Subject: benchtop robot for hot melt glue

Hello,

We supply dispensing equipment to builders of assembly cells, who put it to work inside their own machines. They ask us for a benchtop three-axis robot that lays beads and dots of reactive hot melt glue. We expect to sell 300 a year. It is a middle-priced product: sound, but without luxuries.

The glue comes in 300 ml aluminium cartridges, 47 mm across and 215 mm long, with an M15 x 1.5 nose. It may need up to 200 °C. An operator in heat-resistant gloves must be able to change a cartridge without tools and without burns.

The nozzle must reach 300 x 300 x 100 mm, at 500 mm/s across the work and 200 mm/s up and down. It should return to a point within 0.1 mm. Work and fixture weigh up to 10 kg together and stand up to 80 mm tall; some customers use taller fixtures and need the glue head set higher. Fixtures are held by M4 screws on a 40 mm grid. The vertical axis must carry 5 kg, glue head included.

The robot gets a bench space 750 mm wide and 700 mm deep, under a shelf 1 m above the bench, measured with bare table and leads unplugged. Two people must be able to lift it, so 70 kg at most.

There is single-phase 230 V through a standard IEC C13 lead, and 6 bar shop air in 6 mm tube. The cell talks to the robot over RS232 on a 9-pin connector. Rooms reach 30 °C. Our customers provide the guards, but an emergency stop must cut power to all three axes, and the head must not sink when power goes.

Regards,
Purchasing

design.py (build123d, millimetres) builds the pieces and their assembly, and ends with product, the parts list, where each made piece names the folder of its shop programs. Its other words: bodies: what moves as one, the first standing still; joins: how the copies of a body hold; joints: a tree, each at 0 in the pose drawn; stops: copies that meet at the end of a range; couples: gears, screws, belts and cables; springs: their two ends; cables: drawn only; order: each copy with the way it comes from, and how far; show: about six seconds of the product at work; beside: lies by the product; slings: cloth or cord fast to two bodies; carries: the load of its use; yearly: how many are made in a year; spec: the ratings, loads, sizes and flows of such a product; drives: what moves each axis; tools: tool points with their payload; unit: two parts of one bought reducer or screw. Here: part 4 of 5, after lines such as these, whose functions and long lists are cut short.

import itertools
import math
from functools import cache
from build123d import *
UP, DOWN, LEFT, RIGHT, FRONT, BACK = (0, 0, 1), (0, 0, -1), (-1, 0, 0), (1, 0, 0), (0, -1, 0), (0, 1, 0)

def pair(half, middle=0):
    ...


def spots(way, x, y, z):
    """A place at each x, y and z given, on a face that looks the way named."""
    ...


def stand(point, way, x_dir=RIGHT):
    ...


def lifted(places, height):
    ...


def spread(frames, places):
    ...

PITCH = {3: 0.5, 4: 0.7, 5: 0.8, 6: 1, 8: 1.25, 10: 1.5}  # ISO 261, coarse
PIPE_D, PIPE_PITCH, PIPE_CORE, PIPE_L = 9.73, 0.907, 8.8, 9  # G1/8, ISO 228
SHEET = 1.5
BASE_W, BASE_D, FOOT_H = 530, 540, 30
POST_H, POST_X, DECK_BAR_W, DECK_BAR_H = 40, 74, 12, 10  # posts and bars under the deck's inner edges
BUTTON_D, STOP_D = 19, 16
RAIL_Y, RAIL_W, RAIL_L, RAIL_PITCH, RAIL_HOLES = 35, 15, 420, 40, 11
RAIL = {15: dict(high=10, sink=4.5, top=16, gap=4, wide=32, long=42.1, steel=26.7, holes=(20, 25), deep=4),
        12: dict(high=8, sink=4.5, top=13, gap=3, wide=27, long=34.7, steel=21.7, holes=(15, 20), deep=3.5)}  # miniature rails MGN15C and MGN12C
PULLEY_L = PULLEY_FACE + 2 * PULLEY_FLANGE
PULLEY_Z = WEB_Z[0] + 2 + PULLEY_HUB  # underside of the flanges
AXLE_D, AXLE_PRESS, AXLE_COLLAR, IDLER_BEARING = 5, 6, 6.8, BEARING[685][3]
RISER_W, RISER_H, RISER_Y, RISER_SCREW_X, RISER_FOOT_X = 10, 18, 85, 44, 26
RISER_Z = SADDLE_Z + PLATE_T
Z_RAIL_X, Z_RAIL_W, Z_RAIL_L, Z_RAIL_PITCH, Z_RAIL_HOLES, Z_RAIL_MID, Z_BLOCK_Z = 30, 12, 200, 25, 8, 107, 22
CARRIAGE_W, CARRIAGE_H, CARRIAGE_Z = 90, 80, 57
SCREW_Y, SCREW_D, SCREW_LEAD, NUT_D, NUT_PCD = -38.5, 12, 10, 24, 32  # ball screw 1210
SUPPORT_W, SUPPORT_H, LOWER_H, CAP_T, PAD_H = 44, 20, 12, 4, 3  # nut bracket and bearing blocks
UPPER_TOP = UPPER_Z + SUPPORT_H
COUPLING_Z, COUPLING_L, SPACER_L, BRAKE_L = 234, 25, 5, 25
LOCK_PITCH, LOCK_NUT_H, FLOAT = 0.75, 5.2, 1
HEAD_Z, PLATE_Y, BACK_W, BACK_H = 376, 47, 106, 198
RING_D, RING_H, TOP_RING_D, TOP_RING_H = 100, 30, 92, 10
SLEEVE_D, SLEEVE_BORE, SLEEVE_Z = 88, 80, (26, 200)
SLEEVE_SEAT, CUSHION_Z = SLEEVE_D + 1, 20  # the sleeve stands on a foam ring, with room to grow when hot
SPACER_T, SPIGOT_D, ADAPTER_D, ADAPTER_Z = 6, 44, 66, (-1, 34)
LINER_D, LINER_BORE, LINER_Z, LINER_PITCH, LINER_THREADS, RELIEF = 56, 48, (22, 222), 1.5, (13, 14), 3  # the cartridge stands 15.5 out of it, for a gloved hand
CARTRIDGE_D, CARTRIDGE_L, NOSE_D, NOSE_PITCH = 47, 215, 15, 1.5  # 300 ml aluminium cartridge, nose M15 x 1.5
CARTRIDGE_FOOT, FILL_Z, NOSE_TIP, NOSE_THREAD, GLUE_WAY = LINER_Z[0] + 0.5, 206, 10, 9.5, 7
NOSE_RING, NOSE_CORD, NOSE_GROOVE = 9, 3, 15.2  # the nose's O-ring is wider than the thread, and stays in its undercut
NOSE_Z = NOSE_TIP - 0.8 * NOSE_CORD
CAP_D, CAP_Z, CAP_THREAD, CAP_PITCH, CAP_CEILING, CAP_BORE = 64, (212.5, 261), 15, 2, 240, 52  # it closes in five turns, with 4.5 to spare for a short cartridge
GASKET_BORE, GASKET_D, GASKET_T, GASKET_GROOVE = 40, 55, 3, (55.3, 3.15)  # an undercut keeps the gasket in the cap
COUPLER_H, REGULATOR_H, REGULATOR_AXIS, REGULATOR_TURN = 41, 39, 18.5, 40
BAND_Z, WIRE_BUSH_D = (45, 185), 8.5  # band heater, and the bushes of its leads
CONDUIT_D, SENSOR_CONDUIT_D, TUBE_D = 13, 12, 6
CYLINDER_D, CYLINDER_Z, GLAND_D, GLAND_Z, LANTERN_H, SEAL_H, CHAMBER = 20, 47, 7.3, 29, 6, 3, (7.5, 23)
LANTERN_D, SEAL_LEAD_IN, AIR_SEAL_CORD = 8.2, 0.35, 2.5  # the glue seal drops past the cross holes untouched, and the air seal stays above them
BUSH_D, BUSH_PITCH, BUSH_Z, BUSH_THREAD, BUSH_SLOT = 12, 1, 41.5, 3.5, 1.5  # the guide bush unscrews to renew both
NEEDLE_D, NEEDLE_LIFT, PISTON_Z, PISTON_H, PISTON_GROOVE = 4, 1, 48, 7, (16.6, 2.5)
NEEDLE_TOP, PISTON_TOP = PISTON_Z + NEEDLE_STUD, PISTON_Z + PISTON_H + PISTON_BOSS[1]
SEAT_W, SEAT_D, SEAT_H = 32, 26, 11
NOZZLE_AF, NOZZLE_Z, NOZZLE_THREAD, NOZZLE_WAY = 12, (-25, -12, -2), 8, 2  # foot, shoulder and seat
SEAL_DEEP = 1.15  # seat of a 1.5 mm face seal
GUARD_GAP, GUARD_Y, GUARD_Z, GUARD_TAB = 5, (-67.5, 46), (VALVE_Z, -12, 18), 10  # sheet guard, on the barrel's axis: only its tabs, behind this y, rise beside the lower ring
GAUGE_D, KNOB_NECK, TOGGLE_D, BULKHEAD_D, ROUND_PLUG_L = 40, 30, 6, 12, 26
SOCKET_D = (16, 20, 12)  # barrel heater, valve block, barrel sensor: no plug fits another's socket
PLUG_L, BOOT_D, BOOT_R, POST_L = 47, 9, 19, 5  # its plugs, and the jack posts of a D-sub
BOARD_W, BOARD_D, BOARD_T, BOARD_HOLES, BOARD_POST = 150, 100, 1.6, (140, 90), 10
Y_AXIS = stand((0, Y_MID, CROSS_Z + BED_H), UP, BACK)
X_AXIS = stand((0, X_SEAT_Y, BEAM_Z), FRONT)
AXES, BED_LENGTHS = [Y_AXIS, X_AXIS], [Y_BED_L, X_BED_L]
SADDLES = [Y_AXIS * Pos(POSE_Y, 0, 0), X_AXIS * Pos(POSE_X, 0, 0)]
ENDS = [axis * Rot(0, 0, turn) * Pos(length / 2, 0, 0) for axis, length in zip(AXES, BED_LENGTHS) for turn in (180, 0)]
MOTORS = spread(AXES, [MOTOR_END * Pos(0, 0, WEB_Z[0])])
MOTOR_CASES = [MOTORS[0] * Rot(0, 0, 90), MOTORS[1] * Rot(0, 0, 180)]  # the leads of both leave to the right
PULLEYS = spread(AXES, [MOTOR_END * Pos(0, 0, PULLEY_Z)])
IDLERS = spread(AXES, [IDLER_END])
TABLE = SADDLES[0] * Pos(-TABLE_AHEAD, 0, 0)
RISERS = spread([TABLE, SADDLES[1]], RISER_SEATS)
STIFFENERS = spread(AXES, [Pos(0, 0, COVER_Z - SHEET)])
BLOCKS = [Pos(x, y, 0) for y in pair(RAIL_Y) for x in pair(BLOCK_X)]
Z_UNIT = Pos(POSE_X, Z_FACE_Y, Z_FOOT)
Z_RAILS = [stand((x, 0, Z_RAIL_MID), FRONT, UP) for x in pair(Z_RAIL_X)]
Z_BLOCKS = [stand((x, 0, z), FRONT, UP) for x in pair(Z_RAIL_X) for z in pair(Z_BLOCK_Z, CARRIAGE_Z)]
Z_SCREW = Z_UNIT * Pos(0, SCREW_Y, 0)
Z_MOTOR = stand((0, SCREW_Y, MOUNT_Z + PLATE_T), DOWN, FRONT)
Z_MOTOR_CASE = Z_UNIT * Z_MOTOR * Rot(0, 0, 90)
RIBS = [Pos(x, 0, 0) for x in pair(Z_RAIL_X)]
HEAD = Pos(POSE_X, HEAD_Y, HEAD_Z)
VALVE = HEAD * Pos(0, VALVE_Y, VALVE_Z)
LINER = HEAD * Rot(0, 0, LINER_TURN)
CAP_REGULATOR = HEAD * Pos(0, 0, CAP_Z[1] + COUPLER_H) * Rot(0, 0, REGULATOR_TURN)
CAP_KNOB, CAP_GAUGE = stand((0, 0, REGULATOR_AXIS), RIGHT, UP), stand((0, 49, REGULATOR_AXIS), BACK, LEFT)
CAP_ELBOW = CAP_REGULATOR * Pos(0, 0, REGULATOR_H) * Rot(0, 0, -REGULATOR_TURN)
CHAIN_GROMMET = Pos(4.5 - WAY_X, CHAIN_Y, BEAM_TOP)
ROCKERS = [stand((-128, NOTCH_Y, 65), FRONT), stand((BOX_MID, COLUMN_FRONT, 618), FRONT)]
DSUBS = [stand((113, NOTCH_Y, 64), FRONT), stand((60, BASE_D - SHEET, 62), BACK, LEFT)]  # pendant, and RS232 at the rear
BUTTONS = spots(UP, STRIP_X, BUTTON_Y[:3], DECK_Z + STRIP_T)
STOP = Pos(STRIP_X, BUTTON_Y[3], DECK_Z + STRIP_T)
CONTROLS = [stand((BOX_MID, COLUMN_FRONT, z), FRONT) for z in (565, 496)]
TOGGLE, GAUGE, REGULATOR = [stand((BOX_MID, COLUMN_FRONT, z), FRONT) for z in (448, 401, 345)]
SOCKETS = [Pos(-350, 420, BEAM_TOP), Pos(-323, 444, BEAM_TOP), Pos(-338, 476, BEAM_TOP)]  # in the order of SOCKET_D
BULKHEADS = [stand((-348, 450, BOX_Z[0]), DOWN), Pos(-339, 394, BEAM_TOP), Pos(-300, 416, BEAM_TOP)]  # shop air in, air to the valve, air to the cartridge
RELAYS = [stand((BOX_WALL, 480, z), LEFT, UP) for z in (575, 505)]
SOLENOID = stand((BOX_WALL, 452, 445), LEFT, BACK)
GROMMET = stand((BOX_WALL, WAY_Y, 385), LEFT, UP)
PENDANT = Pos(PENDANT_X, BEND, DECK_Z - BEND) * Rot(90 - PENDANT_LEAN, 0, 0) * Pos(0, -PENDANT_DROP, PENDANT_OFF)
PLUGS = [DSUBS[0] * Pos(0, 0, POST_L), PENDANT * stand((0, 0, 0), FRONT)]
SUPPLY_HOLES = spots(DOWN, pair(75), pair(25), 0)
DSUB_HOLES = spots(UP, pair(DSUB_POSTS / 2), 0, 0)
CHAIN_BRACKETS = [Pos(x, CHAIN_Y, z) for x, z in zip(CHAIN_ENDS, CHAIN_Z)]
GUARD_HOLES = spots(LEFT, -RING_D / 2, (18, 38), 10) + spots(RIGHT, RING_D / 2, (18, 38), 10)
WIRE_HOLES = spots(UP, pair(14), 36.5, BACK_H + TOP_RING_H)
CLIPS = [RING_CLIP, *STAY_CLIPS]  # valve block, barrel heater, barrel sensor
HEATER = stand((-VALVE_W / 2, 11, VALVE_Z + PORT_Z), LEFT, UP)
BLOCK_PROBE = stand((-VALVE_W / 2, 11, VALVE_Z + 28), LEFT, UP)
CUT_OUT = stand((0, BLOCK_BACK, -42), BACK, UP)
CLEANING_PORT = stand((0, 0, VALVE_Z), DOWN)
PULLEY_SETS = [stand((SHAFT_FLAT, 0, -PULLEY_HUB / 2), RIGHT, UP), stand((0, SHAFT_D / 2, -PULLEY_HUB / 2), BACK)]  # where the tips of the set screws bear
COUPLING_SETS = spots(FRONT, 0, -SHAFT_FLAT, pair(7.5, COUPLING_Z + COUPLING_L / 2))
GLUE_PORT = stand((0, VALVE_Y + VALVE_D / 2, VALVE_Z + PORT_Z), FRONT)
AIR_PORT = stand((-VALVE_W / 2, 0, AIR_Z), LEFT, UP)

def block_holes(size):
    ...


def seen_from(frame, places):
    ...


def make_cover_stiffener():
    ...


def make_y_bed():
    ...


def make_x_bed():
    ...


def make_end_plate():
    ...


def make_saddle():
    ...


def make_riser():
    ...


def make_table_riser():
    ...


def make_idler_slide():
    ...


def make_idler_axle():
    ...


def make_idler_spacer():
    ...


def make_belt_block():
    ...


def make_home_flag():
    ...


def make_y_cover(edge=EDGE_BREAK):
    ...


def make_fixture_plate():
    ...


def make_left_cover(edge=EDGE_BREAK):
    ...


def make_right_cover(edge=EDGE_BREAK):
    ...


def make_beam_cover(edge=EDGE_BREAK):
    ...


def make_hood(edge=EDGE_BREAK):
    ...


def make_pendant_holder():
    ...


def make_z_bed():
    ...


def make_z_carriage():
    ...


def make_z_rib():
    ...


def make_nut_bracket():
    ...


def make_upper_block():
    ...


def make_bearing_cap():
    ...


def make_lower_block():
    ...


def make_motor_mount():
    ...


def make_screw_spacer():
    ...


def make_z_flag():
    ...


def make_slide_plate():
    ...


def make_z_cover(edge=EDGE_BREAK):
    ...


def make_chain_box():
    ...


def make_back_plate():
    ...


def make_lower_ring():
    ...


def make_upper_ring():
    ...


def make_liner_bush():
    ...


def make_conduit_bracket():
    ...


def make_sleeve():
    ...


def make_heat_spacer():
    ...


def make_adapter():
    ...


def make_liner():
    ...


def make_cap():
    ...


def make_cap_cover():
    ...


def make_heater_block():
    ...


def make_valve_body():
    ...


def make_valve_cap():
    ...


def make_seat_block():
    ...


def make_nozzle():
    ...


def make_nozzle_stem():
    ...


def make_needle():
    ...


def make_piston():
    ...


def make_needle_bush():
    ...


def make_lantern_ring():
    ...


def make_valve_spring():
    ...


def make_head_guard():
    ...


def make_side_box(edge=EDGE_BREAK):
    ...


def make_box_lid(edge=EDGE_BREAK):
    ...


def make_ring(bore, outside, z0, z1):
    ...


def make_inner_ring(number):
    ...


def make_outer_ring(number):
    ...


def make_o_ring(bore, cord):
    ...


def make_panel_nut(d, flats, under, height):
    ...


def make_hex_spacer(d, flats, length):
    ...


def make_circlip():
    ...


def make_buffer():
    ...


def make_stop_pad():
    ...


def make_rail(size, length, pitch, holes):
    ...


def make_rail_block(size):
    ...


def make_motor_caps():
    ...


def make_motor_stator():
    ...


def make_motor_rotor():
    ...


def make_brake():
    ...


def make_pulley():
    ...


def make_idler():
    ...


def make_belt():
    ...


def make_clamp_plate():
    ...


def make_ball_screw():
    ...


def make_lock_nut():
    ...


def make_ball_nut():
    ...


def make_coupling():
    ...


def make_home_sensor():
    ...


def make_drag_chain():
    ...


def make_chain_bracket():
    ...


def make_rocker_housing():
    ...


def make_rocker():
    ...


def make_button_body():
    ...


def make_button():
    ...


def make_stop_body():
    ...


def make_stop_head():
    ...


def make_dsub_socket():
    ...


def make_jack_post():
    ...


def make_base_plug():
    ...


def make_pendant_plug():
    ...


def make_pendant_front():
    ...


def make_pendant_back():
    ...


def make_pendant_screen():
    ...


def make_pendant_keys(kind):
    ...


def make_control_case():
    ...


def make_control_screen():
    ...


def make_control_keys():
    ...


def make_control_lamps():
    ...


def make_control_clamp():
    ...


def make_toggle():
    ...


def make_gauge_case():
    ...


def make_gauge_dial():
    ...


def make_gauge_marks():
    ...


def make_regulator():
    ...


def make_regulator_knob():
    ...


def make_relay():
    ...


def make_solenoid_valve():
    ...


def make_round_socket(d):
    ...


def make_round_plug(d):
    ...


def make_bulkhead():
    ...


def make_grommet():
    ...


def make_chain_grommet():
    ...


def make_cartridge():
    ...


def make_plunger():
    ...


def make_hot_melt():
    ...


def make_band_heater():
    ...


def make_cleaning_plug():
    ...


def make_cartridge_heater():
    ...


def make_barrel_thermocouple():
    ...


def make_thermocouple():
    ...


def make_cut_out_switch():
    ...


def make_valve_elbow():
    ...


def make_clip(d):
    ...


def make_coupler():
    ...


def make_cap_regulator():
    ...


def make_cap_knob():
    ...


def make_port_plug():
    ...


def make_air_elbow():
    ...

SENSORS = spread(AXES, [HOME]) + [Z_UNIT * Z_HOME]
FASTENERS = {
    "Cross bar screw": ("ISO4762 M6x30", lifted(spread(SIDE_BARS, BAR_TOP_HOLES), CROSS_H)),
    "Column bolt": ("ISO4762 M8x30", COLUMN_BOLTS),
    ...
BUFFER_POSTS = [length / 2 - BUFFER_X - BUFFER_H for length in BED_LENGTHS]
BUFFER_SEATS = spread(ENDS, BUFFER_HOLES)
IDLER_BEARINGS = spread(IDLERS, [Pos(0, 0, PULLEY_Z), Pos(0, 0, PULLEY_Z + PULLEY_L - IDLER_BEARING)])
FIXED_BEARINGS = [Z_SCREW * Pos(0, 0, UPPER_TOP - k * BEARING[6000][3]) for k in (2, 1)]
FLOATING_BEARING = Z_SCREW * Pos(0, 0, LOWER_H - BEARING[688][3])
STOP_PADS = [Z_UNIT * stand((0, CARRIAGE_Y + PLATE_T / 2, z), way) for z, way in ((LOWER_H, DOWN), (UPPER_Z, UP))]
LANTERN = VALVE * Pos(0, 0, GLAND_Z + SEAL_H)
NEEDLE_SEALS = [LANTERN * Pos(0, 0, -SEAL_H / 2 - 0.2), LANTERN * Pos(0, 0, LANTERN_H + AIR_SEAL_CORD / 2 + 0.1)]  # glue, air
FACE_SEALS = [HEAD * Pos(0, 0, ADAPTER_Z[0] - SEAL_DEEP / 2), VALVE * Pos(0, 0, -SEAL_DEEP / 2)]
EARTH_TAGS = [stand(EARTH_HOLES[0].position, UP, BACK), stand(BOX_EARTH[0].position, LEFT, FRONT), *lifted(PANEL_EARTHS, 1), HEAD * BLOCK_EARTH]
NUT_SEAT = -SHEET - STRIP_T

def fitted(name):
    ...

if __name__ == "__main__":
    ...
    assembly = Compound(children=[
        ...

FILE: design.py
        *[at * make_rocker_housing() for at in ROCKERS],  # Rocker housing
        *[at * make_rocker() for at in ROCKERS],  # Rocker
        *[at * make_dsub_socket() for at in DSUBS],  # D-sub socket
        *[at * make_jack_post() for at in spread(DSUBS, DSUB_HOLES)],  # Jack post
        *[at * make_button_body() for at in BUTTONS],  # Button body
        *[at * make_button() for at in BUTTONS[:2]],  # Button
        BUTTONS[2] * make_button(),  # Red button-1
        *[at * make_panel_nut(BUTTON_D, 22, NUT_SEAT, 3) for at in BUTTONS],  # Button nut
        STOP * make_stop_body(),  # Stop body-1
        STOP * make_stop_head(),  # Stop head-1
        STOP * make_panel_nut(STOP_D, 19, NUT_SEAT, 4),  # Stop nut-1
        Y_AXIS * make_y_bed(),  # Y bed-1
        X_AXIS * make_x_bed(),  # X bed-1
        *[at * make_end_plate() for at in ENDS],  # End plate
        *[at * make_rail(15, RAIL_L, RAIL_PITCH, RAIL_HOLES) for at in spread(AXES, spots(UP, 0, pair(RAIL_Y), 0))],  # Rail
        *[at * make_rail_block(15) for at in spread(SADDLES, BLOCKS)],  # Rail block
        *[at * make_motor_caps() for at in MOTOR_CASES],  # Motor caps
        *[at * make_motor_stator() for at in MOTOR_CASES],  # Motor stator
        *[at * make_motor_rotor() for at in MOTORS],  # Motor rotor
        *[at * make_pulley() for at in PULLEYS],  # Pulley
        *[at * make_idler_slide() for at in IDLERS],  # Idler slide
        *[at * make_idler_axle() for at in IDLERS],  # Idler axle
        *[at * make_idler() for at in lifted(IDLERS, PULLEY_Z)],  # Idler
        *[at * make_inner_ring(685) for at in IDLER_BEARINGS],  # Idler bearing inner
        *[at * make_outer_ring(685) for at in IDLER_BEARINGS],  # Idler bearing outer
        *[at * make_idler_spacer() for at in lifted(IDLERS, PULLEY_Z + IDLER_BEARING)],  # Idler spacer
        *[at * make_circlip() for at in lifted(IDLERS, PULLEY_Z + PULLEY_L + 0.15)],  # Circlip
        *[at * make_belt() for at in AXES],  # Belt
        *[at * make_clamp_plate() for at in SADDLES],  # Clamp plate
        *[at * make_belt_block() for at in SADDLES],  # Belt block
        *[at * make_saddle() for at in SADDLES],  # Saddle
        *[at * make_table_riser() for at in RISERS[:2]],  # Table riser
        *[at * make_riser() for at in RISERS[2:]],  # Z riser
        *[at * make_home_flag() for at in SADDLES],  # Home flag
        *[at * make_home_sensor() for at in SENSORS],  # Home sensor
        *[at * make_hex_spacer(4, 7, BUFFER_POSTS[0]) for at in BUFFER_SEATS[:2]],  # Y buffer post
        *[at * make_hex_spacer(4, 7, BUFFER_POSTS[1]) for at in BUFFER_SEATS[2:]],  # X buffer post
        *[at * Pos(0, 0, BUFFER_POSTS[k // 2]) * make_buffer() for k, at in enumerate(BUFFER_SEATS)],  # Buffer
        Y_AXIS * make_y_cover(),  # Y cover-1
        TABLE * Pos(0, 0, RISER_Z + RISER_H) * make_fixture_plate(),  # Fixture plate-1
        Pos() * make_left_cover(),  # Left column cover-1
        Pos() * make_right_cover(),  # Right column cover-1
        Pos() * make_beam_cover(),  # Beam cover-1
        *[at * make_cover_stiffener() for at in STIFFENERS],  # Cover stiffener
        Pos() * make_hood(),  # Hood-1
        CHAIN_GROMMET * make_chain_grommet(),  # Chain grommet-1
        Pos() * make_pendant_holder(),  # Pendant holder-1
        Pos() * make_drag_chain(),  # Drag chain-1
        *[at * make_chain_bracket() for at in CHAIN_BRACKETS],  # Chain bracket
        Z_UNIT * make_z_bed(),  # Z bed-1
        *[Z_UNIT * at * make_rail(12, Z_RAIL_L, Z_RAIL_PITCH, Z_RAIL_HOLES) for at in Z_RAILS],  # Z rail
        *[Z_UNIT * at * make_rail_block(12) for at in Z_BLOCKS],  # Z rail block
        Z_UNIT * make_z_carriage(),  # Z carriage-1
        *[Z_UNIT * at * make_z_rib() for at in RIBS],  # Z rib
        Z_UNIT * make_z_flag(),  # Z flag-1
        Z_UNIT * make_nut_bracket(),  # Nut bracket-1
        Z_UNIT * make_upper_block(),  # Upper bearing block-1
        Z_UNIT * make_bearing_cap(),  # Bearing cap-1
        Z_UNIT * make_lower_block(),  # Lower bearing block-1
        Z_UNIT * make_motor_mount(),  # Motor mount-1
        Z_SCREW * make_ball_screw(),  # Ball screw-1
        Z_SCREW * make_ball_nut(),  # Ball nut-1
        *[at * make_inner_ring(6000) for at in FIXED_BEARINGS],  # Fixed bearing inner
        *[at * make_outer_ring(6000) for at in FIXED_BEARINGS],  # Fixed bearing outer
        FLOATING_BEARING * make_inner_ring(688),  # Floating bearing inner-1
        FLOATING_BEARING * make_outer_ring(688),  # Floating bearing outer-1
        Z_SCREW * Pos(0, 0, UPPER_TOP) * make_screw_spacer(),  # Bearing spacer-1
        Z_SCREW * Pos(0, 0, UPPER_TOP + SPACER_L) * make_lock_nut(),  # Lock nut-1
        Z_SCREW * make_coupling(),  # Coupling-1
        Z_MOTOR_CASE * make_motor_caps(),  # Z motor caps-1
        Z_MOTOR_CASE * make_motor_stator(),  # Z motor stator-1
        Z_MOTOR_CASE * make_brake(),  # Z motor brake-1
        Z_UNIT * Z_MOTOR * make_motor_rotor(),  # Z motor rotor-1
        *[at * make_stop_pad() for at in STOP_PADS],  # Stop pad
        Z_UNIT * make_chain_box(),  # Chain box-1
        Z_UNIT * make_z_cover(),  # Z cover-1
        Z_UNIT * make_slide_plate(),  # Slide plate-1
        HEAD * make_back_plate(),  # Back plate-1
        HEAD * make_lower_ring(),  # Lower ring-1
        HEAD * make_upper_ring(),  # Upper ring-1
        *[HEAD * at * make_ring(6.5, WIRE_BUSH_D, SLEEVE_Z[1] - BACK_H - TOP_RING_H, 0) for at in WIRE_HOLES],  # Wire bush
        HEAD * make_liner_bush(),  # Liner bush-1
        HEAD * make_conduit_bracket(),  # Conduit bracket-1
        *[HEAD * at * make_clip(CONDUIT_D) for at in CLIPS[:2]],  # Conduit clip
        HEAD * CLIPS[2] * make_clip(SENSOR_CONDUIT_D),  # Sensor conduit clip-1
        HEAD * make_sleeve(),  # Sleeve-1
        HEAD * make_ring(SLEEVE_BORE, SLEEVE_D, CUSHION_Z, SLEEVE_Z[0]),  # Sleeve cushion-1
        HEAD * make_heat_spacer(),  # Heat spacer-1
        HEAD * make_adapter(),  # Adapter-1
        LINER * make_liner(),  # Liner-1
        LINER * make_barrel_thermocouple(),  # Barrel thermocouple-1
        HEAD * make_band_heater(),  # Band heater-1
        HEAD * make_cartridge(),  # Cartridge-1
        HEAD * make_hot_melt(),  # Hot melt-1
        HEAD * make_plunger(),  # Cartridge plunger-1
        HEAD * Pos(0, 0, (NOSE_Z + NOSE_TIP) / 2) * make_o_ring(NOSE_RING, NOSE_CORD),  # Nose O-ring-1
        HEAD * make_ring(GASKET_BORE, GASKET_D, CAP_CEILING - GASKET_T, CAP_CEILING),  # Cap gasket-1
        HEAD * make_cap(),  # Cap-1
        HEAD * make_cap_cover(),  # Cap cover-1
        HEAD * Pos(0, 0, CAP_Z[1]) * make_coupler(),  # Air coupler-1
        CAP_REGULATOR * make_cap_regulator(),  # Cap regulator-1
        CAP_REGULATOR * CAP_KNOB * make_cap_knob(),  # Cap regulator knob-1
        CAP_REGULATOR * CAP_KNOB * make_ring(24, 36, 27, 32),  # Cap regulator lock ring-1
        CAP_REGULATOR * CAP_GAUGE * make_gauge_dial(),  # Cap gauge dial-1
        CAP_REGULATOR * CAP_GAUGE * make_gauge_marks(),  # Cap gauge marks-1
        CAP_REGULATOR * stand((0, -17.5, REGULATOR_AXIS), FRONT) * make_port_plug(),  # Cap regulator plug-1
        CAP_ELBOW * make_air_elbow(),  # Air elbow-1
        CAP_ELBOW * stand((0, 0, 19), RIGHT, UP) * make_ring(6, 13, 19, 23),  # Air elbow collar-1
        HEAD * make_heater_block(),  # Heater block-1
        HEAD * CLEANING_PORT * Pos(0, 0, 1) * make_cleaning_plug(),  # Cleaning plug-1
        HEAD * HEATER * make_cartridge_heater(),  # Cartridge heater-1
        HEAD * BLOCK_PROBE * make_thermocouple(),  # Thermocouple-1
        HEAD * CUT_OUT * make_cut_out_switch(),  # Thermal cut-out-1
        *[at * make_o_ring(9, 1.5) for at in FACE_SEALS],  # Face O-ring
        HEAD * GLUE_PORT * Pos(0, 0, -SEAL_DEEP / 2) * make_o_ring(6, 1.5),  # Port O-ring-1
        VALVE * make_valve_body(),  # Valve body-1
        VALVE * make_valve_cap(),  # Valve cap-1
        VALVE * make_seat_block(),  # Seat block-1
        VALVE * make_nozzle(),  # Nozzle-1
        VALVE * make_nozzle_stem(),  # Nozzle stem-1
        *[at * make_ring(NOZZLE_THREAD + 0.2, 11.5, 0, 1) for at in (VALVE * Pos(0, 0, NOZZLE_Z[1]), HEAD * CLEANING_PORT)],  # Copper ring
        VALVE * make_needle(),  # Needle-1
        VALVE * make_piston(),  # Piston-1
        VALVE * Pos(0, 0, PISTON_Z + PISTON_H / 2) * make_o_ring(16, 2),  # Piston O-ring-1
        NEEDLE_SEALS[0] * make_o_ring(NEEDLE_D, 2),  # Needle O-ring-1
        NEEDLE_SEALS[1] * make_o_ring(NEEDLE_D, AIR_SEAL_CORD),  # Air O-ring-1
        LANTERN * make_lantern_ring(),  # Lantern ring-1
        VALVE * Pos(0, 0, BUSH_Z) * make_needle_bush(),  # Needle bush-1
        VALVE * Pos(0, 0, PISTON_Z + PISTON_H) * make_valve_spring(),  # Valve spring-1
        VALVE * AIR_PORT * make_valve_elbow(),  # Valve elbow-1
        *[HEAD * at * make_ring(4.3, 8, 0, GUARD_GAP) for at in GUARD_HOLES],  # Guard spacer
        HEAD * make_head_guard(),  # Head guard-1
        Pos() * make_side_box(),  # Side box-1
        Pos() * make_box_lid(),  # Box lid-1
        GROMMET * make_grommet(),  # Grommet-1
        *[at * make_control_case() for at in CONTROLS],  # Temperature controller
        *[at * make_control_screen() for at in CONTROLS],  # Controller screen
        *[at * make_control_keys() for at in CONTROLS],  # Controller keys
        *[at * make_control_lamps() for at in CONTROLS],  # Controller lamps
        *[at * make_control_clamp() for at in CONTROLS],  # Controller clamp
        TOGGLE * make_toggle(),  # Toggle switch-1
        TOGGLE * make_panel_nut(TOGGLE_D, 10, 2, 2),  # Toggle nut-1
        GAUGE * make_gauge_case(),  # Gauge-1
        GAUGE * make_gauge_dial(),  # Gauge dial-1
        GAUGE * make_gauge_marks(),  # Gauge marks-1
        GAUGE * make_ring(GAUGE_D, 46, -SHEET - 5, -SHEET),  # Gauge nut-1
        REGULATOR * make_regulator(),  # Regulator-1
        REGULATOR * make_regulator_knob(),  # Regulator knob-1
        REGULATOR * make_ring(KNOB_NECK, 36, 0, 6),  # Regulator nut-1
        *[at * make_relay() for at in RELAYS],  # Solid state relay
        SOLENOID * make_solenoid_valve(),  # Solenoid valve-1
        SOCKETS[0] * make_round_socket(SOCKET_D[0]),  # Round socket-1
        SOCKETS[0] * make_panel_nut(SOCKET_D[0], SOCKET_D[0] + 3, -SHEET, 3),  # Socket nut-1

        SOCKETS[0] * make_round_plug(SOCKET_D[0]),  # Round plug-1
        SOCKETS[1] * make_round_socket(SOCKET_D[1]),  # Valve socket-1
        SOCKETS[1] * make_panel_nut(SOCKET_D[1], SOCKET_D[1] + 3, -SHEET, 3),  # Valve socket nut-1
        SOCKETS[1] * make_round_plug(SOCKET_D[1]),  # Valve plug-1
        SOCKETS[2] * make_round_socket(SOCKET_D[2]),  # Sensor socket-1
        SOCKETS[2] * make_panel_nut(SOCKET_D[2], SOCKET_D[2] + 3, -SHEET, 3),  # Sensor socket nut-1
        SOCKETS[2] * make_round_plug(SOCKET_D[2]),  # Sensor plug-1
        *[at * make_bulkhead() for at in BULKHEADS],  # Bulkhead union
        *[at * make_ring(6, 11.5, 8, 11) for at in BULKHEADS],  # Bulkhead collar
        *[at * make_panel_nut(BULKHEAD_D, 16, -SHEET, 4) for at in BULKHEADS],  # Bulkhead nut
        PENDANT * make_pendant_front(),  # Pendant front-1
        PENDANT * make_pendant_back(),  # Pendant back-1
        PENDANT * make_pendant_screen(),  # Pendant screen-1
        PENDANT * make_pendant_keys("number"),  # Pendant number keys-1
        PENDANT * make_pendant_keys("function"),  # Pendant function keys-1
        PENDANT * make_pendant_keys("jog"),  # Pendant jog keys-1
        PENDANT * make_pendant_keys("run"),  # Pendant run keys-1
        PLUGS[0] * make_base_plug(),  # Base plug-1
        PLUGS[1] * make_pendant_plug(),  # Pendant plug-1
        *fitted("Cross bar screw"),  # Cross bar screw
        *fitted("Column bolt"),  # Column bolt
        *fitted("Tray screw"),  # Tray screw
        *fitted("Foot nut"),  # Foot nut
        *fitted("Supply screw"),  # Supply screw
        *fitted("Unit screw"),  # Unit screw
        *fitted("Earth screw"),  # Earth screw
        *fitted("Fan screw"),  # Fan screw
        *fitted("Terminal screw"),  # Terminal screw
        *fitted("Board screw"),  # Board screw
        *fitted("Blue panel screw"),  # Blue panel screw
        *fitted("Panel nut"),  # Panel nut
        *fitted("Earth nut"),  # Earth nut
        *fitted("Corner clinch nut"),  # Corner clinch nut
        *fitted("Deck clinch nut"),  # Deck clinch nut
        *fitted("Cover clinch nut"),  # Cover clinch nut
        *fitted("Lip clinch nut"),  # Lip clinch nut
        *fitted("Inlet clinch nut"),  # Inlet clinch nut
        *fitted("Strip clinch nut"),  # Strip clinch nut
        *fitted("Chain clinch nut"),  # Chain clinch nut
        *fitted("Roof clinch nut"),  # Roof clinch nut
        *fitted("Lid clinch nut"),  # Lid clinch nut
        *fitted("Side panel screw"),  # Side panel screw
        *fitted("Rear panel screw"),  # Rear panel screw
        *fitted("Inlet screw"),  # Inlet screw
        *fitted("Deck screw"),  # Deck screw
        *fitted("Deck bar screw"),  # Deck bar screw
        *fitted("Strip screw"),  # Strip screw
        *fitted("Rail screw"),  # Rail screw
        *fitted("Motor screw"),  # Motor screw
        *fitted("Pulley set screw"),  # Pulley set screw
        *fitted("Idler lock screw"),  # Idler lock screw
        *fitted("Y pull screw"),  # Y pull screw
        *fitted("X pull screw"),  # X pull screw
        *fitted("Clamp screw"),  # Clamp screw
        *fitted("Sensor screw"),  # Sensor screw
        *fitted("End plate screw"),  # End plate screw
        *fitted("Bed bolt"),  # Bed bolt
        *fitted("Block screw"),  # Block screw
        *fitted("Belt block screw"),  # Belt block screw
        *fitted("Flag screw"),  # Flag screw
        *fitted("Dowel"),  # Dowel
        *fitted("Column dowel"),  # Column dowel
        *fitted("Cross bar dowel"),  # Cross bar dowel
        *fitted("Bed dowel"),  # Bed dowel
        *fitted("Table dowel"),  # Table dowel
        *fitted("Support dowel"),  # Support dowel
        *fitted("Rail dowel"),  # Rail dowel
        *fitted("Head dowel"),  # Head dowel
        *fitted("Block dowel"),  # Block dowel
        *fitted("Seat dowel"),  # Seat dowel
        *fitted("Table screw"),  # Table screw
        *fitted("Riser screw"),  # Riser screw
        *fitted("Plate screw"),  # Plate screw
        *fitted("Y cover screw"),  # Y cover screw
        *fitted("Column cover screw"),  # Column cover screw
        *fitted("Beam cover screw"),  # Beam cover screw
        *fitted("Hood screw"),  # Hood screw
        *fitted("Holder screw"),  # Holder screw
        *fitted("Chain screw"),  # Chain screw
        *fitted("Z rail screw"),  # Z rail screw
        *fitted("Z block screw"),  # Z block screw
        *fitted("Mount screw"),  # Mount screw
        *fitted("Bearing block screw"),  # Bearing block screw
        *fitted("Bearing cap screw"),  # Bearing cap screw
        *fitted("Coupling set screw"),  # Coupling set screw
        *fitted("Ball nut screw"),  # Ball nut screw
        *fitted("Bracket screw"),  # Bracket screw
        *fitted("Rib screw"),  # Rib screw
        *fitted("Slide plate screw"),  # Slide plate screw
        *fitted("Chain box screw"),  # Chain box screw
        *fitted("Z cover screw"),  # Z cover screw
        *fitted("Head screw"),  # Head screw
        *fitted("Lower ring screw"),  # Lower ring screw
        *fitted("Upper ring screw"),  # Upper ring screw
        *fitted("Liner set screw"),  # Liner set screw
        *fitted("Ring clip screw"),  # Ring clip screw
        *fitted("Clip screw"),  # Clip screw
        *fitted("Clip clinch nut"),  # Clip clinch nut
        *fitted("Adapter screw"),  # Adapter screw
        *fitted("Heater block screw"),  # Heater block screw
        *fitted("Cap cover screw"),  # Cap cover screw
        *fitted("Heater set screw"),  # Heater set screw
        *fitted("Cut-out screw"),  # Cut-out screw
        *fitted("Block earth screw"),  # Block earth screw
        *fitted("Valve screw"),  # Valve screw
        *fitted("Valve cap screw"),  # Valve cap screw
        *fitted("Seat screw"),  # Seat screw
        *fitted("Lantern set screw"),  # Lantern set screw
        *fitted("Stroke screw"),  # Stroke screw
        *fitted("Stroke nut"),  # Stroke nut
        *fitted("Guard screw"),  # Guard screw
        *fitted("Box screw"),  # Box screw
        *fitted("Box stud"),  # Box stud
        *fitted("Box nut"),  # Box nut
        *fitted("Solenoid stud"),  # Solenoid stud
        *fitted("Solenoid nut"),  # Solenoid nut
        *fitted("Lid screw"),  # Lid screw
    ])


# ================================================================ the product
def made(folder, material, finish, *threads, **more):
    return {"folder": folder, "material": material, "finish": finish, **({"threads": sum(threads, [])} if threads else {}), **more}


def bought(name, material, finish, grams, *threads, **more):
    return {"bought": name, "material": material, "finish": finish, "grams": grams, **({"threads": sum(threads, [])} if threads else {}), **more}


def point(place, x=0, y=0, z=0):
    return [round(value, 3) for value in (place * Pos(x, y, z)).position]


def heading(place, x=0, y=0, z=1):
    return [round(a - b, 3) for a, b in zip(point(place, x, y, z), point(place))]


def thread(male, d, z0, z1, pitch=None, places=(Pos(),)):
    return [{"male": male, "d": d, "pitch": pitch or PITCH[d], "from": point(at, z=z0), "to": point(at, z=z1)} for at in places]


def male(*sizes, **more):
    return thread(True, *sizes, **more)


def female(*sizes, **more):
    return thread(False, *sizes, **more)


def spacer(d, length):
    return bought(f"hexagon spacer M{d} x {length:g}, male and female", "steel", "zinc steel", round(length * d * d / 50, 1), male(d, 0, -2 * d), female(d, length, length - 2.5 * d + 0.5))


def panel_nut(d, pitch, under, height, material="brass", finish="nickel"):
    return bought(f"panel nut M{d} x {pitch}", material, finish, round(d * height / 15, 1), female(d, under, under - height, pitch))


def round_socket(d, poles):
    return bought(f"circular panel socket {d} mm, female, {poles}", "zinc", "nickel", round(d * d / 28), male(d, 0, -8, 1), male(d, 1.5, 7, 1))


def round_plug(d, poles):
    return bought(f"circular cable plug {d} mm, male, {poles}, with cable clamp", "zinc", "nickel", round(d * d / 16), female(d, 2, 7.5, 1))


def o_ring(size):
    return {"bought": f"ORING {size}", "material": "rubber FKM", "finish": "brown rubber"}


def copies(name, count=1, first=1):
    return [f"{name}-{k}" for k in range(first, first + count)]


def each(*names, copy=1):
    return [f"{name}-{copy}" for name in names]


def share(name, part=0, parts=1):
    """The copies of a fastener, or one of several equal shares of them."""
    count = len(FASTENERS[name][1]) // parts
    return copies(name, count, part * count + 1)


def shares(*names, part=0, parts=1):
    return [copy for name in names for copy in share(name, part, parts)]


ALUMINIUM, STEEL, STAINLESS, BRASS = "aluminium 6061-T6", "steel DC01", "stainless steel 304", "brass C360"
WHITE, BLUE, GOLD, BARE, BLACK, ORANGE = "#f3f3f6 paint", "#3572b8 paint", "#d0902f anodised aluminium", "aluminium", "black plastic", "#ee6420 plastic"
MOTOR = "NEMA 23 stepper motor 56 x 56, D shaft 8, 1.2 N m, 2.8 A"
BRAKE_MOTOR = "NEMA 23 stepper motor 56 x 56, D shaft 8, 1.2 N m, 2.8 A, with 0.5 N m spring brake 24 V 4 W"
RAIL_15, RAIL_12 = "miniature profile rail 15, 420 long, with two carriages, 4.61 kN", "miniature profile rail 12, 200 long, with two carriages, 2.84 kN"
BALL_SCREW = "ball screw and nut 12 x 10, thread 194 long, ends machined"
PENDANT_NAME = "teach pendant with screen and keypad, 5 V 1 W"
ROCKER_NAME = "illuminated rocker switch, 2-pole, 230 V 16 A, snap-in"
BUTTON_NAME = "stainless push button switch M19, momentary, 24 V 5 A"
STOP_NAME = "emergency stop switch M16, mushroom 30, two normally closed contacts, 24 V 5 A"
FOOT_NAME = "levelling foot M10, steel base 54, rubber pad"
CONTROL_NAME = "PID temperature controller 48 x 48, 230 V 5 W, 12 V output for SSR"
GAUGE_NAME = "flush pressure gauge 40, 0 to 1 MPa"
REGULATOR_NAME = "air regulator G1/8, 0.05 to 0.85 MPa, with push-in elbows 6"
CAP_REGULATOR_NAME = "air regulator G1/8, 0 to 0.7 MPa, with gauge 40"
CARTRIDGE_NAME = "aluminium cartridge 300 ml, nose M15 x 1.5, filled with PUR hot melt"
BULKHEAD_NAME, ELBOW_NAME = "bulkhead push-in union 6, M12 x 1", "push-in elbow G1/8, 6"
CORD_NAME = "pendant cord with two moulded D-sub 9 plugs"
HEATER_POLES, VALVE_POLES, SENSOR_POLES = "2 poles and earth, 250 V 5 A", "4 poles and earth, 250 V 5 A", "2 poles, for a thermocouple"

PIECES = {
    "Side bar": made("side_bar", ALUMINIUM, BARE),
    "Cross bar": made("cross_bar", ALUMINIUM, BARE),
    "Column": made("column", ALUMINIUM, GOLD),
    "Tray": made("tray", STEEL, "zinc steel"),
    "Front panel": made("front_panel", STEEL, WHITE),
    "Side panel": made("side_panel", STEEL, WHITE),
    "Rear panel": made("rear_panel", STEEL, WHITE),
    "Blue panel": made("blue_panel", STEEL, BLUE),
    "Front deck": made("front_deck", STAINLESS, "stainless steel"),
    "Rear deck": made("rear_deck", STAINLESS, "stainless steel"),
    "Deck bar": made("deck_bar", "mild steel S235", "zinc steel"),
    "Seam strip": made("seam_strip", ALUMINIUM, BARE),
    "Cover stiffener": made("cover_stiffener", ALUMINIUM, BARE),
    "Button strip": made("button_strip", STEEL, "#6fa3dc paint"),
    "Connection board": made("connection_board", "FR4", "green"),
    "Y bed": made("y_bed", "aluminium 6063-T6", BARE),
    "X bed": made("x_bed", "aluminium 6063-T6", BARE),
    "End plate": made("end_plate", ALUMINIUM, BARE),
    "Idler slide": made("idler_slide", ALUMINIUM, BARE),
    "Idler axle": made("idler_axle", "alloy steel 42CrMo4", "blackened steel"),
    "Idler spacer": made("idler_spacer", "stainless steel 303", "stainless steel"),
    "Belt block": made("belt_block", ALUMINIUM, BARE),
    "Saddle": made("saddle", ALUMINIUM, BARE),
    "Table riser": made("table_riser", ALUMINIUM, BARE),
    "Z riser": made("riser", ALUMINIUM, BARE),
    "Home flag": made("home_flag", STAINLESS, "stainless steel"),
    "Y cover": made("y_cover", STAINLESS, "stainless steel"),
    "Fixture plate": made("fixture_plate", ALUMINIUM, GOLD),
    "Left column cover": made("left_cover", STEEL, WHITE),
    "Right column cover": made("right_cover", STEEL, WHITE),
    "Beam cover": made("beam_cover", STEEL, WHITE),
    "Hood": made("hood", STEEL, WHITE),
    "Pendant holder": made("pendant_holder", STEEL, WHITE),
    "Z bed": made("z_bed", ALUMINIUM, BARE),
    "Z carriage": made("z_carriage", ALUMINIUM, BARE),
    "Z rib": made("z_rib", ALUMINIUM, BARE),
    "Z flag": made("z_flag", STAINLESS, "stainless steel"),
    "Nut bracket": made("nut_bracket", ALUMINIUM, BARE),
    "Upper bearing block": made("upper_block", ALUMINIUM, BARE),
    "Bearing cap": made("bearing_cap", ALUMINIUM, BARE),
    "Lower bearing block": made("lower_block", ALUMINIUM, BARE),
    "Motor mount": made("motor_mount", ALUMINIUM, BARE),
    "Bearing spacer": made("screw_spacer", "stainless steel 303", "stainless steel"),
    "Chain box": made("chain_box", STEEL, WHITE),
    "Z cover": made("z_cover", STEEL, WHITE),
    "Slide plate": made("slide_plate", ALUMINIUM, BARE),
    "Back plate": made("back_plate", ALUMINIUM, GOLD),
    "Lower ring": made("lower_ring", ALUMINIUM, GOLD),
    "Upper ring": made("upper_ring", ALUMINIUM, GOLD),
    "Sleeve": made("sleeve", "PTFE", "white plastic"),
    "Heat spacer": made("heat_spacer", "PPS-GF40", "brown plastic"),  # it bears 220 C under load
    "Liner bush": made("liner_bush", "PTFE", "white plastic"),
    "Conduit bracket": made("conduit_bracket", STEEL, "zinc steel"),
    "Adapter": made("adapter", ALUMINIUM, BARE, female(LINER_D, LINER_Z[0] + RELIEF, ADAPTER_Z[1], LINER_PITCH), female(NOSE_D, LINER_Z[0] - NOSE_THREAD, LINER_Z[0], NOSE_PITCH)),
    "Liner": made("liner", "phosphor bronze", "bronze", male(LINER_D, LINER_Z[0], LINER_Z[0] + LINER_THREADS[0], LINER_PITCH), male(LINER_D, LINER_Z[1] - LINER_THREADS[1], LINER_Z[1], CAP_PITCH)),
    "Cap": made("cap", ALUMINIUM, GOLD, female(LINER_D, CAP_Z[0], CAP_Z[0] + CAP_THREAD, CAP_PITCH), female(PIPE_D, CAP_Z[1] - PIPE_L, CAP_Z[1], PIPE_PITCH)),
    "Cap cover": made("cap_cover", "PTFE", "#f6eeea plastic"),
    "Heater block": made("heater_block", ALUMINIUM, BARE, female(8, 0, -10, 1, [CLEANING_PORT])),
    "Valve body": made("valve_body", ALUMINIUM, BARE, female(BUSH_D, CYLINDER_Z - BUSH_THREAD - 0.5, CYLINDER_Z, BUSH_PITCH)),
    "Valve cap": made("valve_cap", ALUMINIUM, BARE),
    "Seat block": made("seat_block", BRASS, "brass", female(NOZZLE_THREAD, -SEAT_H, -SEAL_DEEP, 1)),
    "Nozzle": made("nozzle", BRASS, "brass", male(NOZZLE_THREAD, NOZZLE_Z[1] + 1.5, NOZZLE_Z[2], 1)),
    "Nozzle stem": made("nozzle_stem", BRASS, "brass"),
    "Needle": made("needle", "stainless steel 420", "ground steel", male(3, PISTON_Z + 1.1, NEEDLE_TOP)),
    "Piston": made("piston", BRASS, "brass", female(3, PISTON_Z, NEEDLE_TOP + 1)),
    "Needle bush": made("needle_bush", "phosphor bronze", "bronze", male(BUSH_D, CYLINDER_Z - BUSH_Z - BUSH_THREAD, CYLINDER_Z - BUSH_Z, BUSH_PITCH)),
    "Lantern ring": made("lantern_ring", "phosphor bronze", "bronze"),
    "Valve spring": made("valve_spring", STAINLESS, "stainless steel"),
    "Head guard": made("head_guard", "aluminium 5754", GOLD),  # this grade folds without cracks
    "Side box": made("side_box", STEEL, WHITE),
    "Box lid": made("box_lid", STEEL, WHITE),

    "Weld stud": bought("weld stud M4 x 10, ISO 13918", "mild steel", "copper", 1, male(4, 1, 10)),
    "Foot": bought(FOOT_NAME, "steel", "chrome", 110, male(10, 15, FOOT_H + 22)),
    "Foot pad": bought(FOOT_NAME, "rubber", "black rubber", 8),
    "Deck post": spacer(4, POST_H),
    "Board post": spacer(3, BOARD_POST),
    "Y buffer post": spacer(4, BUFFER_POSTS[0]),
    "X buffer post": spacer(4, BUFFER_POSTS[1]),
    "Power supply": bought("enclosed power supply 230 V to 24 V 350 W, 14.6 A, 215 x 115 x 30", "aluminium", BARE, 760, female(4, 0, -4, places=SUPPLY_HOLES)),
    "Stepper driver": bought("stepper driver 24 V, 4.2 A peak, 118 x 75.5 x 34", "aluminium", "black paint", 280),
    "Motion controller": bought("three-axis dispensing motion controller 24 V 6 W", "steel", "black paint", 420),
    "Fan": bought("fan 80 x 25, 24 V 2 W", "PBT", BLACK, 75),
    "Terminal block": bought("covered terminal block 6-way 250 V 15 A, with a 2 A fuse for the heaters", "PA6", "grey plastic", 45),
    "Earth terminal": bought("ring terminal M4 for the earth wire", "copper", "tin", 1),
    "Contact washer": bought("serrated contact washer 5.3 x 10 x 1", "steel", "zinc steel", 0.4),
    "Mains inlet": bought("IEC appliance inlet C14, 230 V 10 A, with 5 A fuse, screwed", "PA6", BLACK, 18),
    "Rocker housing": bought(ROCKER_NAME, "PA6", BLACK, 11),
    "Rocker": bought(ROCKER_NAME, "PC", "red plastic", 4),
    "D-sub socket": bought("D-sub 9 panel socket with M3 nuts", "steel", "nickel", 7, female(3, -SHEET, -SHEET - 5, places=DSUB_HOLES)),
    "Jack post": bought("D-sub jack post M3", "brass", "nickel", 1, male(3, 0, -6), female(3, POST_L, POST_L - 4)),
    "Button body": bought(BUTTON_NAME, STAINLESS, "stainless steel", 22, male(BUTTON_D, 0, -16, 1)),
    "Button": bought(BUTTON_NAME, STAINLESS, "stainless steel", 4),
    "Red button": bought(BUTTON_NAME, "PC", "red plastic", 2),
    "Button nut": panel_nut(BUTTON_D, 1, NUT_SEAT, 3),
    "Stop body": bought(STOP_NAME, "PA6", "yellow plastic", 10, male(STOP_D, 0, -10, 1)),
    "Stop head": bought(STOP_NAME, "PA6", "red plastic", 6),
    "Stop nut": panel_nut(STOP_D, 1, NUT_SEAT, 4),
    "Rail": bought(RAIL_15, "bearing steel", "ground steel", 445),
    "Rail block": bought(RAIL_15, "bearing steel", "ground steel", 59, female(3, 0, -RAIL[15]["deep"], places=block_holes(15))),
    "Z rail": bought(RAIL_12, "bearing steel", "ground steel", 130),
    "Z rail block": bought(RAIL_12, "bearing steel", "ground steel", 34, female(3, 0, -RAIL[12]["deep"], places=block_holes(12))),
    "Motor caps": bought(MOTOR, "aluminium", BARE, 106),
    "Motor stator": bought(MOTOR, "steel", "black paint", 390),
    "Motor rotor": bought(MOTOR, "steel", "ground steel", 205),
    "Z motor caps": bought(BRAKE_MOTOR, "aluminium", BARE, 106),
    "Z motor stator": bought(BRAKE_MOTOR, "steel", "black paint", 390),
    "Z motor rotor": bought(BRAKE_MOTOR, "steel", "ground steel", 205),
    "Z motor brake": bought(BRAKE_MOTOR, "steel", "zinc steel", 240),
    "Pulley": bought("timing pulley HTD 3M, 20 teeth, 15 mm belt, bore 8", "aluminium", BARE, 13, female(3, 0.5, 4, places=PULLEY_SETS)),
    "Idler": bought("toothed idler pulley HTD 3M, 20 teeth, 15 mm belt, seats 11", "aluminium", BARE, 9),
    "Idler bearing inner": {"bought": "BEARING 685"},
    "Idler bearing outer": {"bought": "BEARING 685"},
    "Fixed bearing inner": {"bought": "BEARING 6000"},
    "Fixed bearing outer": {"bought": "BEARING 6000"},
    "Floating bearing inner": {"bought": "BEARING 688"},
    "Floating bearing outer": {"bought": "BEARING 688"},
    "Circlip": {"bought": "DIN6799 4"},
    "Belt": bought("timing belt HTD 3M, 15 wide, endless, 804 long, 268 teeth", "rubber", "black rubber", 27, flexible=True),
    "Clamp plate": bought("toothed belt clamp plate HTD 3M, 15 mm belt, 30 long", "aluminium", BARE, 8),
    "Home sensor": bought("slotted photo sensor, 5 mm slot, 24 V NPN", "PBT", BLACK, 6),
    "Buffer": bought("rubber buffer 15 x 10, stud M4", "rubber", "black rubber", 4, male(4, 0, -8)),
    "Stop pad": {"bought": "FOOT 10x3"},
    "Drag chain": bought("drag chain 15 x 20 inside, 28 links, bend radius 42", "PA6", BLACK, 190, flexible=True),
    "Chain bracket": bought("end bracket for drag chain 15 x 20", "PA6", BLACK, 6),
    "Ball screw": bought(BALL_SCREW, "bearing steel", "bright steel", 190, male(SCREW_D, LOWER_H + 1, UPPER_TOP - 16, SCREW_LEAD), male(10, UPPER_TOP + 2, COUPLING_Z - 0.5, LOCK_PITCH)),
    "Ball nut": bought(BALL_SCREW, "bearing steel", "grey steel", 137, female(SCREW_D, CARRIAGE_Z - 20, CARRIAGE_Z + 20, SCREW_LEAD)),
    "Lock nut": bought("self-locking bearing nut M10 x 0.75, 18 x 5.2", "steel", "bright steel", 6, female(10, 0, LOCK_NUT_H, LOCK_PITCH)),
    "Coupling": bought("beam coupling 20 x 25, bores 8 and 8, 2 N m", "aluminium", BARE, 16, female(4, 0.5, 6.3, places=COUPLING_SETS)),
    "Band heater": bought("mica band heater 56 x 140, 230 V 200 W, with clamp, earth lead and 240 C thermal cut-out", STAINLESS, "stainless steel", 210),
    "Cartridge": bought(CARTRIDGE_NAME, "aluminium", BARE, 55, male(NOSE_D, NOSE_TIP + 3, CARTRIDGE_FOOT, NOSE_PITCH)),
    "Cartridge plunger": bought(CARTRIDGE_NAME, "aluminium", BARE, 8),
    "Hot melt": bought(CARTRIDGE_NAME, "PUR", "#e8dcc0 plastic", 330),
    "Nose O-ring": o_ring(f"{NOSE_RING}x{NOSE_CORD}"),
    "Face O-ring": o_ring("9x1.5"),
    "Port O-ring": o_ring("6x1.5"),
    "Piston O-ring": o_ring("16x2"),
    "Needle O-ring": o_ring("4x2"),
    "Air O-ring": o_ring(f"{NEEDLE_D}x{AIR_SEAL_CORD}"),
    "Sleeve cushion": bought("silicone foam ring 80 x 88 x 8, squeezed to 6", "silicone foam", "white rubber", 3),
    "Cap gasket": bought(f"flat gasket FKM {GASKET_BORE} x {GASKET_D} x {GASKET_T}", "rubber FKM", "brown rubber", 6),
    "Cleaning plug": bought("screw plug DIN908 M8x1, steel, hexagon socket 4", "mild steel S235", "zinc steel", 5.1, male(8, -1.5, -8, 1)),
    "Copper ring": bought("flat sealing ring DIN 7603 8 x 11.5 x 1, copper", "copper", "copper", 0.5),
    # the stainless coupler keeps the cap's heat from the regulator
    "Air coupler": bought("stainless quick air coupler with plug, FKM seals, G1/8 at both ends, thread sealed", STAINLESS, "stainless steel", 38, male(PIPE_D, 0, -7, PIPE_PITCH), male(PIPE_D, COUPLER_H, COUPLER_H + 7, PIPE_PITCH)),
    "Cap regulator": bought(CAP_REGULATOR_NAME, "aluminium", "black paint", 150, female(PIPE_D, 0, 8, PIPE_PITCH), female(PIPE_D, REGULATOR_H, REGULATOR_H - 8, PIPE_PITCH)),
    "Cap regulator knob": bought(CAP_REGULATOR_NAME, "POM", BLACK, 12),
    "Cap regulator lock ring": bought(CAP_REGULATOR_NAME, "POM", "red plastic", 3),
    "Cap regulator plug": bought(CAP_REGULATOR_NAME, "steel", "nickel", 2),
    "Cap gauge dial": bought(CAP_REGULATOR_NAME, "aluminium", "white paint", 2),
    "Cap gauge marks": bought(CAP_REGULATOR_NAME, "aluminium", "black paint", 0.1),
    "Air elbow": bought(ELBOW_NAME, "PBT", BLACK, 10, male(PIPE_D, 0, -7, PIPE_PITCH)),
    "Air elbow collar": bought(ELBOW_NAME, "POM", "blue plastic", 0.5),
    "Cartridge heater": bought("cartridge heater 6 x 30, 230 V 80 W, earthed sheath", STAINLESS, "stainless steel", 6),
    "Thermocouple": bought("thermocouple type K, screw-in M4", STAINLESS, "stainless steel", 3, male(4, 0, -6)),
    "Barrel thermocouple": bought("thermocouple type K, mineral insulated, sheath 1.5 x 80, ungrounded", STAINLESS, "stainless steel", 2),
    "Conduit clip": bought("nylon P-clip for 13 mm conduit, 10 wide, hole 4.3", "PA6", BLACK, 1.2),
    "Sensor conduit clip": bought("nylon P-clip for 12 mm conduit, 10 wide, hole 4.3", "PA6", BLACK, 1.1),
    "Thermal cut-out": bought("sealed ceramic thermal cut-out 240 C, 250 V 10 A, with potted, insulated leads", "ceramic", "white plastic", 6),
    "Valve elbow": bought("stainless compression elbow M5 for 6 mm tube, with seal", STAINLESS, "stainless steel", 14, male(5, 0, -4.5)),
    "Guard spacer": bought("stainless spacer sleeve 4.3 x 8 x 5", STAINLESS, "stainless steel", 1.4),
    "Grommet": bought("rubber grommet, hole 20, bore 15, panel 3", "rubber", "black rubber", 2),
    "Chain grommet": bought("oval rubber grommet, hole 15 x 28, panel 1.5", "rubber", "black rubber", 2),
    "Edge trim": bought("clip-on rubber edge trim for 1.5 sheet, cut to 60", "rubber", "black rubber", 1),
    "Wire bush": bought("silicone cable bush 6.5 x 8.5 x 8", "silicone", "white rubber", 0.3),
    "Temperature controller": bought(CONTROL_NAME, "ABS", "#2c2d33 plastic", 115),
    "Controller screen": bought(CONTROL_NAME, "acrylic", "#08080a plastic", 1),
    "Controller keys": bought(CONTROL_NAME, "silicone", "#9a9ca4 plastic", 1),
    "Controller lamps": bought(CONTROL_NAME, "acrylic", "#75767e plastic", 0.01),
    "Controller clamp": bought("panel clamp for a 48 x 48 instrument", "ABS", "grey plastic", 6),
    "Toggle switch": bought("toggle switch M6, 24 V 3 A", "brass", "chrome", 5, male(TOGGLE_D, -SHEET, 7, 0.75)),
    "Toggle nut": panel_nut(TOGGLE_D, 0.75, 2, 2),
    "Gauge": bought(GAUGE_NAME, "steel", "chrome", 60, male(GAUGE_D, 0, -9, 1.5)),
    "Gauge dial": bought(GAUGE_NAME, "aluminium", "white paint", 2),
    "Gauge marks": bought(GAUGE_NAME, "aluminium", "black paint", 0.1),
    "Gauge nut": panel_nut(GAUGE_D, 1.5, -SHEET, 5),
    "Regulator": bought(REGULATOR_NAME, "aluminium", "grey paint", 170, male(KNOB_NECK, -SHEET, 9, 1.5)),
    "Regulator knob": bought(REGULATOR_NAME, "POM", "#b9b6b2 plastic", 12),
    "Regulator nut": panel_nut(KNOB_NECK, 1.5, 6, 6, "POM", "#cfccc8 plastic"),
    "Solid state relay": bought("solid state relay 10 A, 24 to 380 V AC, control 3 to 32 V DC", "PBT", BLACK, 90),
    "Solenoid valve": bought("pneumatic solenoid valve 3/2, G1/8, 24 V DC 3 W, closed at rest, with push-in fittings 6", "aluminium", BARE, 120),
    "Round socket": round_socket(SOCKET_D[0], HEATER_POLES),
    "Valve socket": round_socket(SOCKET_D[1], VALVE_POLES),
    "Sensor socket": round_socket(SOCKET_D[2], SENSOR_POLES),
    "Socket nut": panel_nut(SOCKET_D[0], 1, -SHEET, 3),
    "Valve socket nut": panel_nut(SOCKET_D[1], 1, -SHEET, 3),
    "Sensor socket nut": panel_nut(SOCKET_D[2], 1, -SHEET, 3),
    "Round plug": round_plug(SOCKET_D[0], HEATER_POLES),
    "Valve plug": round_plug(SOCKET_D[1], VALVE_POLES),
    "Sensor plug": round_plug(SOCKET_D[2], SENSOR_POLES),
    "Bulkhead union": bought(BULKHEAD_NAME, "brass", "nickel", 16, male(BULKHEAD_D, 0, -16, 1)),
    "Bulkhead collar": bought(BULKHEAD_NAME, "POM", "blue plastic", 0.5),
    "Bulkhead nut": panel_nut(BULKHEAD_D, 1, -SHEET, 4),
    "Pendant front": bought(PENDANT_NAME, "ABS", "#26262b plastic", 260, female(3, 0, -5, places=seen_from(PENDANT, spread(PLUGS[1:], DSUB_HOLES)))),
    "Pendant back": bought(PENDANT_NAME, "ABS", ORANGE, 110),
    "Pendant screen": bought(PENDANT_NAME, "glass", "#070708 plastic", 20),
    "Pendant number keys": bought(PENDANT_NAME, "silicone", "white plastic", 5),
    "Pendant function keys": bought(PENDANT_NAME, "silicone", "#7cc0ea plastic", 2),
    "Pendant jog keys": bought(PENDANT_NAME, "silicone", "#4a3532 plastic", 3),
    "Pendant run keys": bought(PENDANT_NAME, "silicone", "#ea4a2c plastic", 1),
    "Base plug": bought(CORD_NAME, "PVC", ORANGE, 22, male(3, 0, -3.5, places=DSUB_HOLES)),
    "Pendant plug": bought(CORD_NAME, "PVC", ORANGE, 22, male(3, 0, -3.5, places=DSUB_HOLES)),
    **{name: {"bought": standard, "finish": "blackened steel" if name == "Valve screw" else "stainless steel"} for name, (standard, _) in FASTENERS.items()},
    "Strip clinch nut": {"bought": "CLINCH M3", "material": "hardened stainless steel A286", "finish": "stainless steel"},  # harder than the stainless deck
}


# ---------------------------------------------------------------- what moves as one
RISER_NAMES, BLOCK_TAG = ("Table riser", "Z riser"), f"Earth terminal-{len(EARTH_TAGS)}"


def saddle_copies(k):
    return (each("Saddle", "Clamp plate", "Belt block", "Home flag", copy=k + 1) + copies("Rail block", 4, 4 * k + 1) + copies(RISER_NAMES[k], 2) + share("Flag screw", k, 3)
            + shares("Clamp screw", "Block screw", "Belt block screw", "Plate screw", part=k, parts=2))


BODIES = {
    "frame": ["Side bar-1"],
    "table": saddle_copies(0) + ["Fixture plate-1"] + shares("Table dowel", "Table screw"),
    "X carriage": saddle_copies(1) + copies("Z rail", 2) + copies("Fixed bearing outer", 2) + copies("Stop pad", 2) + ["Home sensor-3", "Chain bracket-2"]
    + each("Z bed", "Upper bearing block", "Bearing cap", "Lower bearing block", "Motor mount", "Floating bearing outer", "Z motor caps", "Z motor stator", "Z motor brake", "Chain box", "Z cover")
    + shares("Dowel", "Riser screw", "Support dowel", "Rail dowel", "Z rail screw", "Mount screw", "Bearing block screw", "Bearing cap screw", "Chain box screw", "Z cover screw") + shares("Motor screw", "Sensor screw", part=2, parts=3)
    + shares("Chain screw", "Chain clinch nut", part=1, parts=2) + share("Roof clinch nut"),
    "head": copies("Z rail block", 4) + copies("Z rib", 2) + copies("Conduit clip", 2) + copies("Wire bush", 2) + [BLOCK_TAG] + copies("Face O-ring", 2) + copies("Copper ring", 2) + share("Flag screw", 2, 3)
    + each("Z carriage", "Z flag", "Nut bracket", "Ball nut", "Slide plate", "Back plate", "Lower ring", "Upper ring", "Sleeve", "Sleeve cushion", "Heat spacer", "Adapter", "Liner", "Band heater", "Cartridge",
           "Cartridge plunger", "Hot melt", "Nose O-ring", "Cap gasket", "Cap", "Cap cover", "Air coupler", "Cap regulator", "Cap regulator knob", "Cap regulator lock ring", "Cap gauge dial", "Cap gauge marks",
           "Cap regulator plug", "Air elbow", "Air elbow collar", "Heater block", "Cartridge heater", "Thermal cut-out", "Port O-ring", "Valve body", "Valve cap", "Seat block", "Nozzle",
           "Nozzle stem", "Needle bush", "Lantern ring", "Valve spring", "Valve elbow", "Cleaning plug", "Needle O-ring", "Air O-ring", "Thermocouple", "Barrel thermocouple", "Liner bush",
           "Conduit bracket", "Sensor conduit clip", "Head guard")
    + shares("Z block screw", "Ball nut screw", "Bracket screw", "Rib screw", "Slide plate screw", "Head screw", "Lower ring screw", "Upper ring screw", "Liner set screw", "Adapter screw",
             "Heater block screw", "Cap cover screw", "Lantern set screw", "Heater set screw", "Cut-out screw", "Block earth screw", "Valve screw", "Valve cap screw", "Seat screw", "Stroke screw", "Stroke nut",
             "Head dowel", "Block dowel", "Seat dowel", "Ring clip screw", "Clip screw", "Clip clinch nut", "Guard screw") + copies("Guard spacer", 4),
    "needle": each("Needle", "Piston", "Piston O-ring"),
    **{f"{axis} rotor": each("Motor rotor", "Pulley", copy=k + 1) + share("Pulley set screw", k, 2) for k, axis in enumerate("YX")},
    **{f"{axis} idler": [f"Idler-{k + 1}"] + copies("Idler bearing outer", 2, 2 * k + 1) for k, axis in enumerate("YX")},
    "Z rotor": each("Z motor rotor", "Coupling", "Ball screw", "Bearing spacer", "Lock nut", "Floating bearing inner") + copies("Fixed bearing inner", 2) + share("Coupling set screw"),
}


def joined(kind, pieces, holders):
    """Each of the pieces with its holder, in turn; fewer holders take an equal share each."""
    return [[piece, holders[k * len(holders) // len(pieces)], kind] for k, piece in enumerate(pieces)]


# Set screws, and the screws of pulleys, rails, belt clamps and motors, go in with threadlocker; the needle's thread takes a grade for 230 C. It is listed as no join
JOINS = [
    *joined("weld", copies("Weld stud", 4), ["Front panel-1"]),
    *joined("weld", copies("Weld stud", 4, 5), each("Blue panel", "Rear panel", "Box lid", "Left column cover")),
    *joined("press", copies("Wire bush", 2), ["Upper ring-1"]),
    # clinch nuts and studs are pressed in until the sheet flows into their groove, which isn't drawn
    *joined("press", share("Corner clinch nut"), copies("Side panel", 2)),
    *joined("press", share("Lip clinch nut"), copies("Side panel", 2)),
    *joined("press", shares("Deck clinch nut", "Inlet clinch nut"), ["Rear panel-1"]),
    *joined("press", share("Strip clinch nut"), ["Front deck-1"]),
    *joined("press", shares("Chain clinch nut", "Roof clinch nut"), ["Hood-1", "Chain box-1", "Chain box-1"]),
    *joined("press", share("Lid clinch nut"), ["Box lid-1"]),
    *joined("press", share("Cover clinch nut"), ["Left column cover-1", "Left column cover-1", "Right column cover-1"]),
    *joined("press", shares("Box stud", "Solenoid stud"), ["Side box-1"]),
    *joined("press", share("Clip clinch nut"), ["Conduit bracket-1"]),
    *joined("press", share("Dowel"), copies("Z riser", 2)),
    *joined("press", share("Table dowel"), copies("Table riser", 2)),
    *joined("press", share("Column dowel"), copies("Side bar", 2)),
    *joined("press", share("Cross bar dowel"), copies("Side bar", 2)),
    *joined("press", share("Bed dowel"), ["Cross bar-2"]),
    *joined("press", shares("Support dowel", "Rail dowel"), ["Z bed-1"]),
    *joined("press", share("Head dowel"), ["Slide plate-1"]),
    *joined("press", share("Block dowel"), ["Heater block-1"]),
    *joined("press", share("Seat dowel"), ["Valve body-1"]),
    *joined("press", copies("Idler axle", 2), copies("Idler slide", 2)),
    *joined("press", copies("Idler bearing outer", 4), copies("Idler", 2)),
    ["Floating bearing inner-1", "Ball screw-1", "press"],  # the journal is ground to k5 and drawn at its nominal size
    ["Nozzle stem-1", "Nozzle-1", "solder"],  # silver-brazed with a torch
    *joined("snap", copies("Circlip", 2), copies("Idler axle", 2)),
    *joined("snap", copies("Rocker housing", 2), ["Blue panel-1", "Side box-1"]),
    *joined("clamp", copies("Controller clamp", 2), copies("Temperature controller", 2)),
    ["Band heater-1", "Liner-1", "clamp"],
    *joined("clamp", copies("Edge trim", 2), ["Rear deck-1"]),
    *joined("glue", copies("Seam strip", 2), ["Rear deck-1"]),
    *joined("glue", copies("Cover stiffener", 2), ["Y cover-1", "Beam cover-1"]),
    *joined("glue", copies("Stop pad", 2), ["Lower bearing block-1", "Upper bearing block-1"]),
]


# ---------------------------------------------------------------- order of assembly
def put(names, way=None, travel=40):
    step = {"put": [names] if isinstance(names, str) else names}
    return [step | {"from": list(way), "travel": travel} if way else step]


def group(name, steps, way, travel):
    return [{"group": name, "steps": steps}, *put("@" + name, way, travel)]
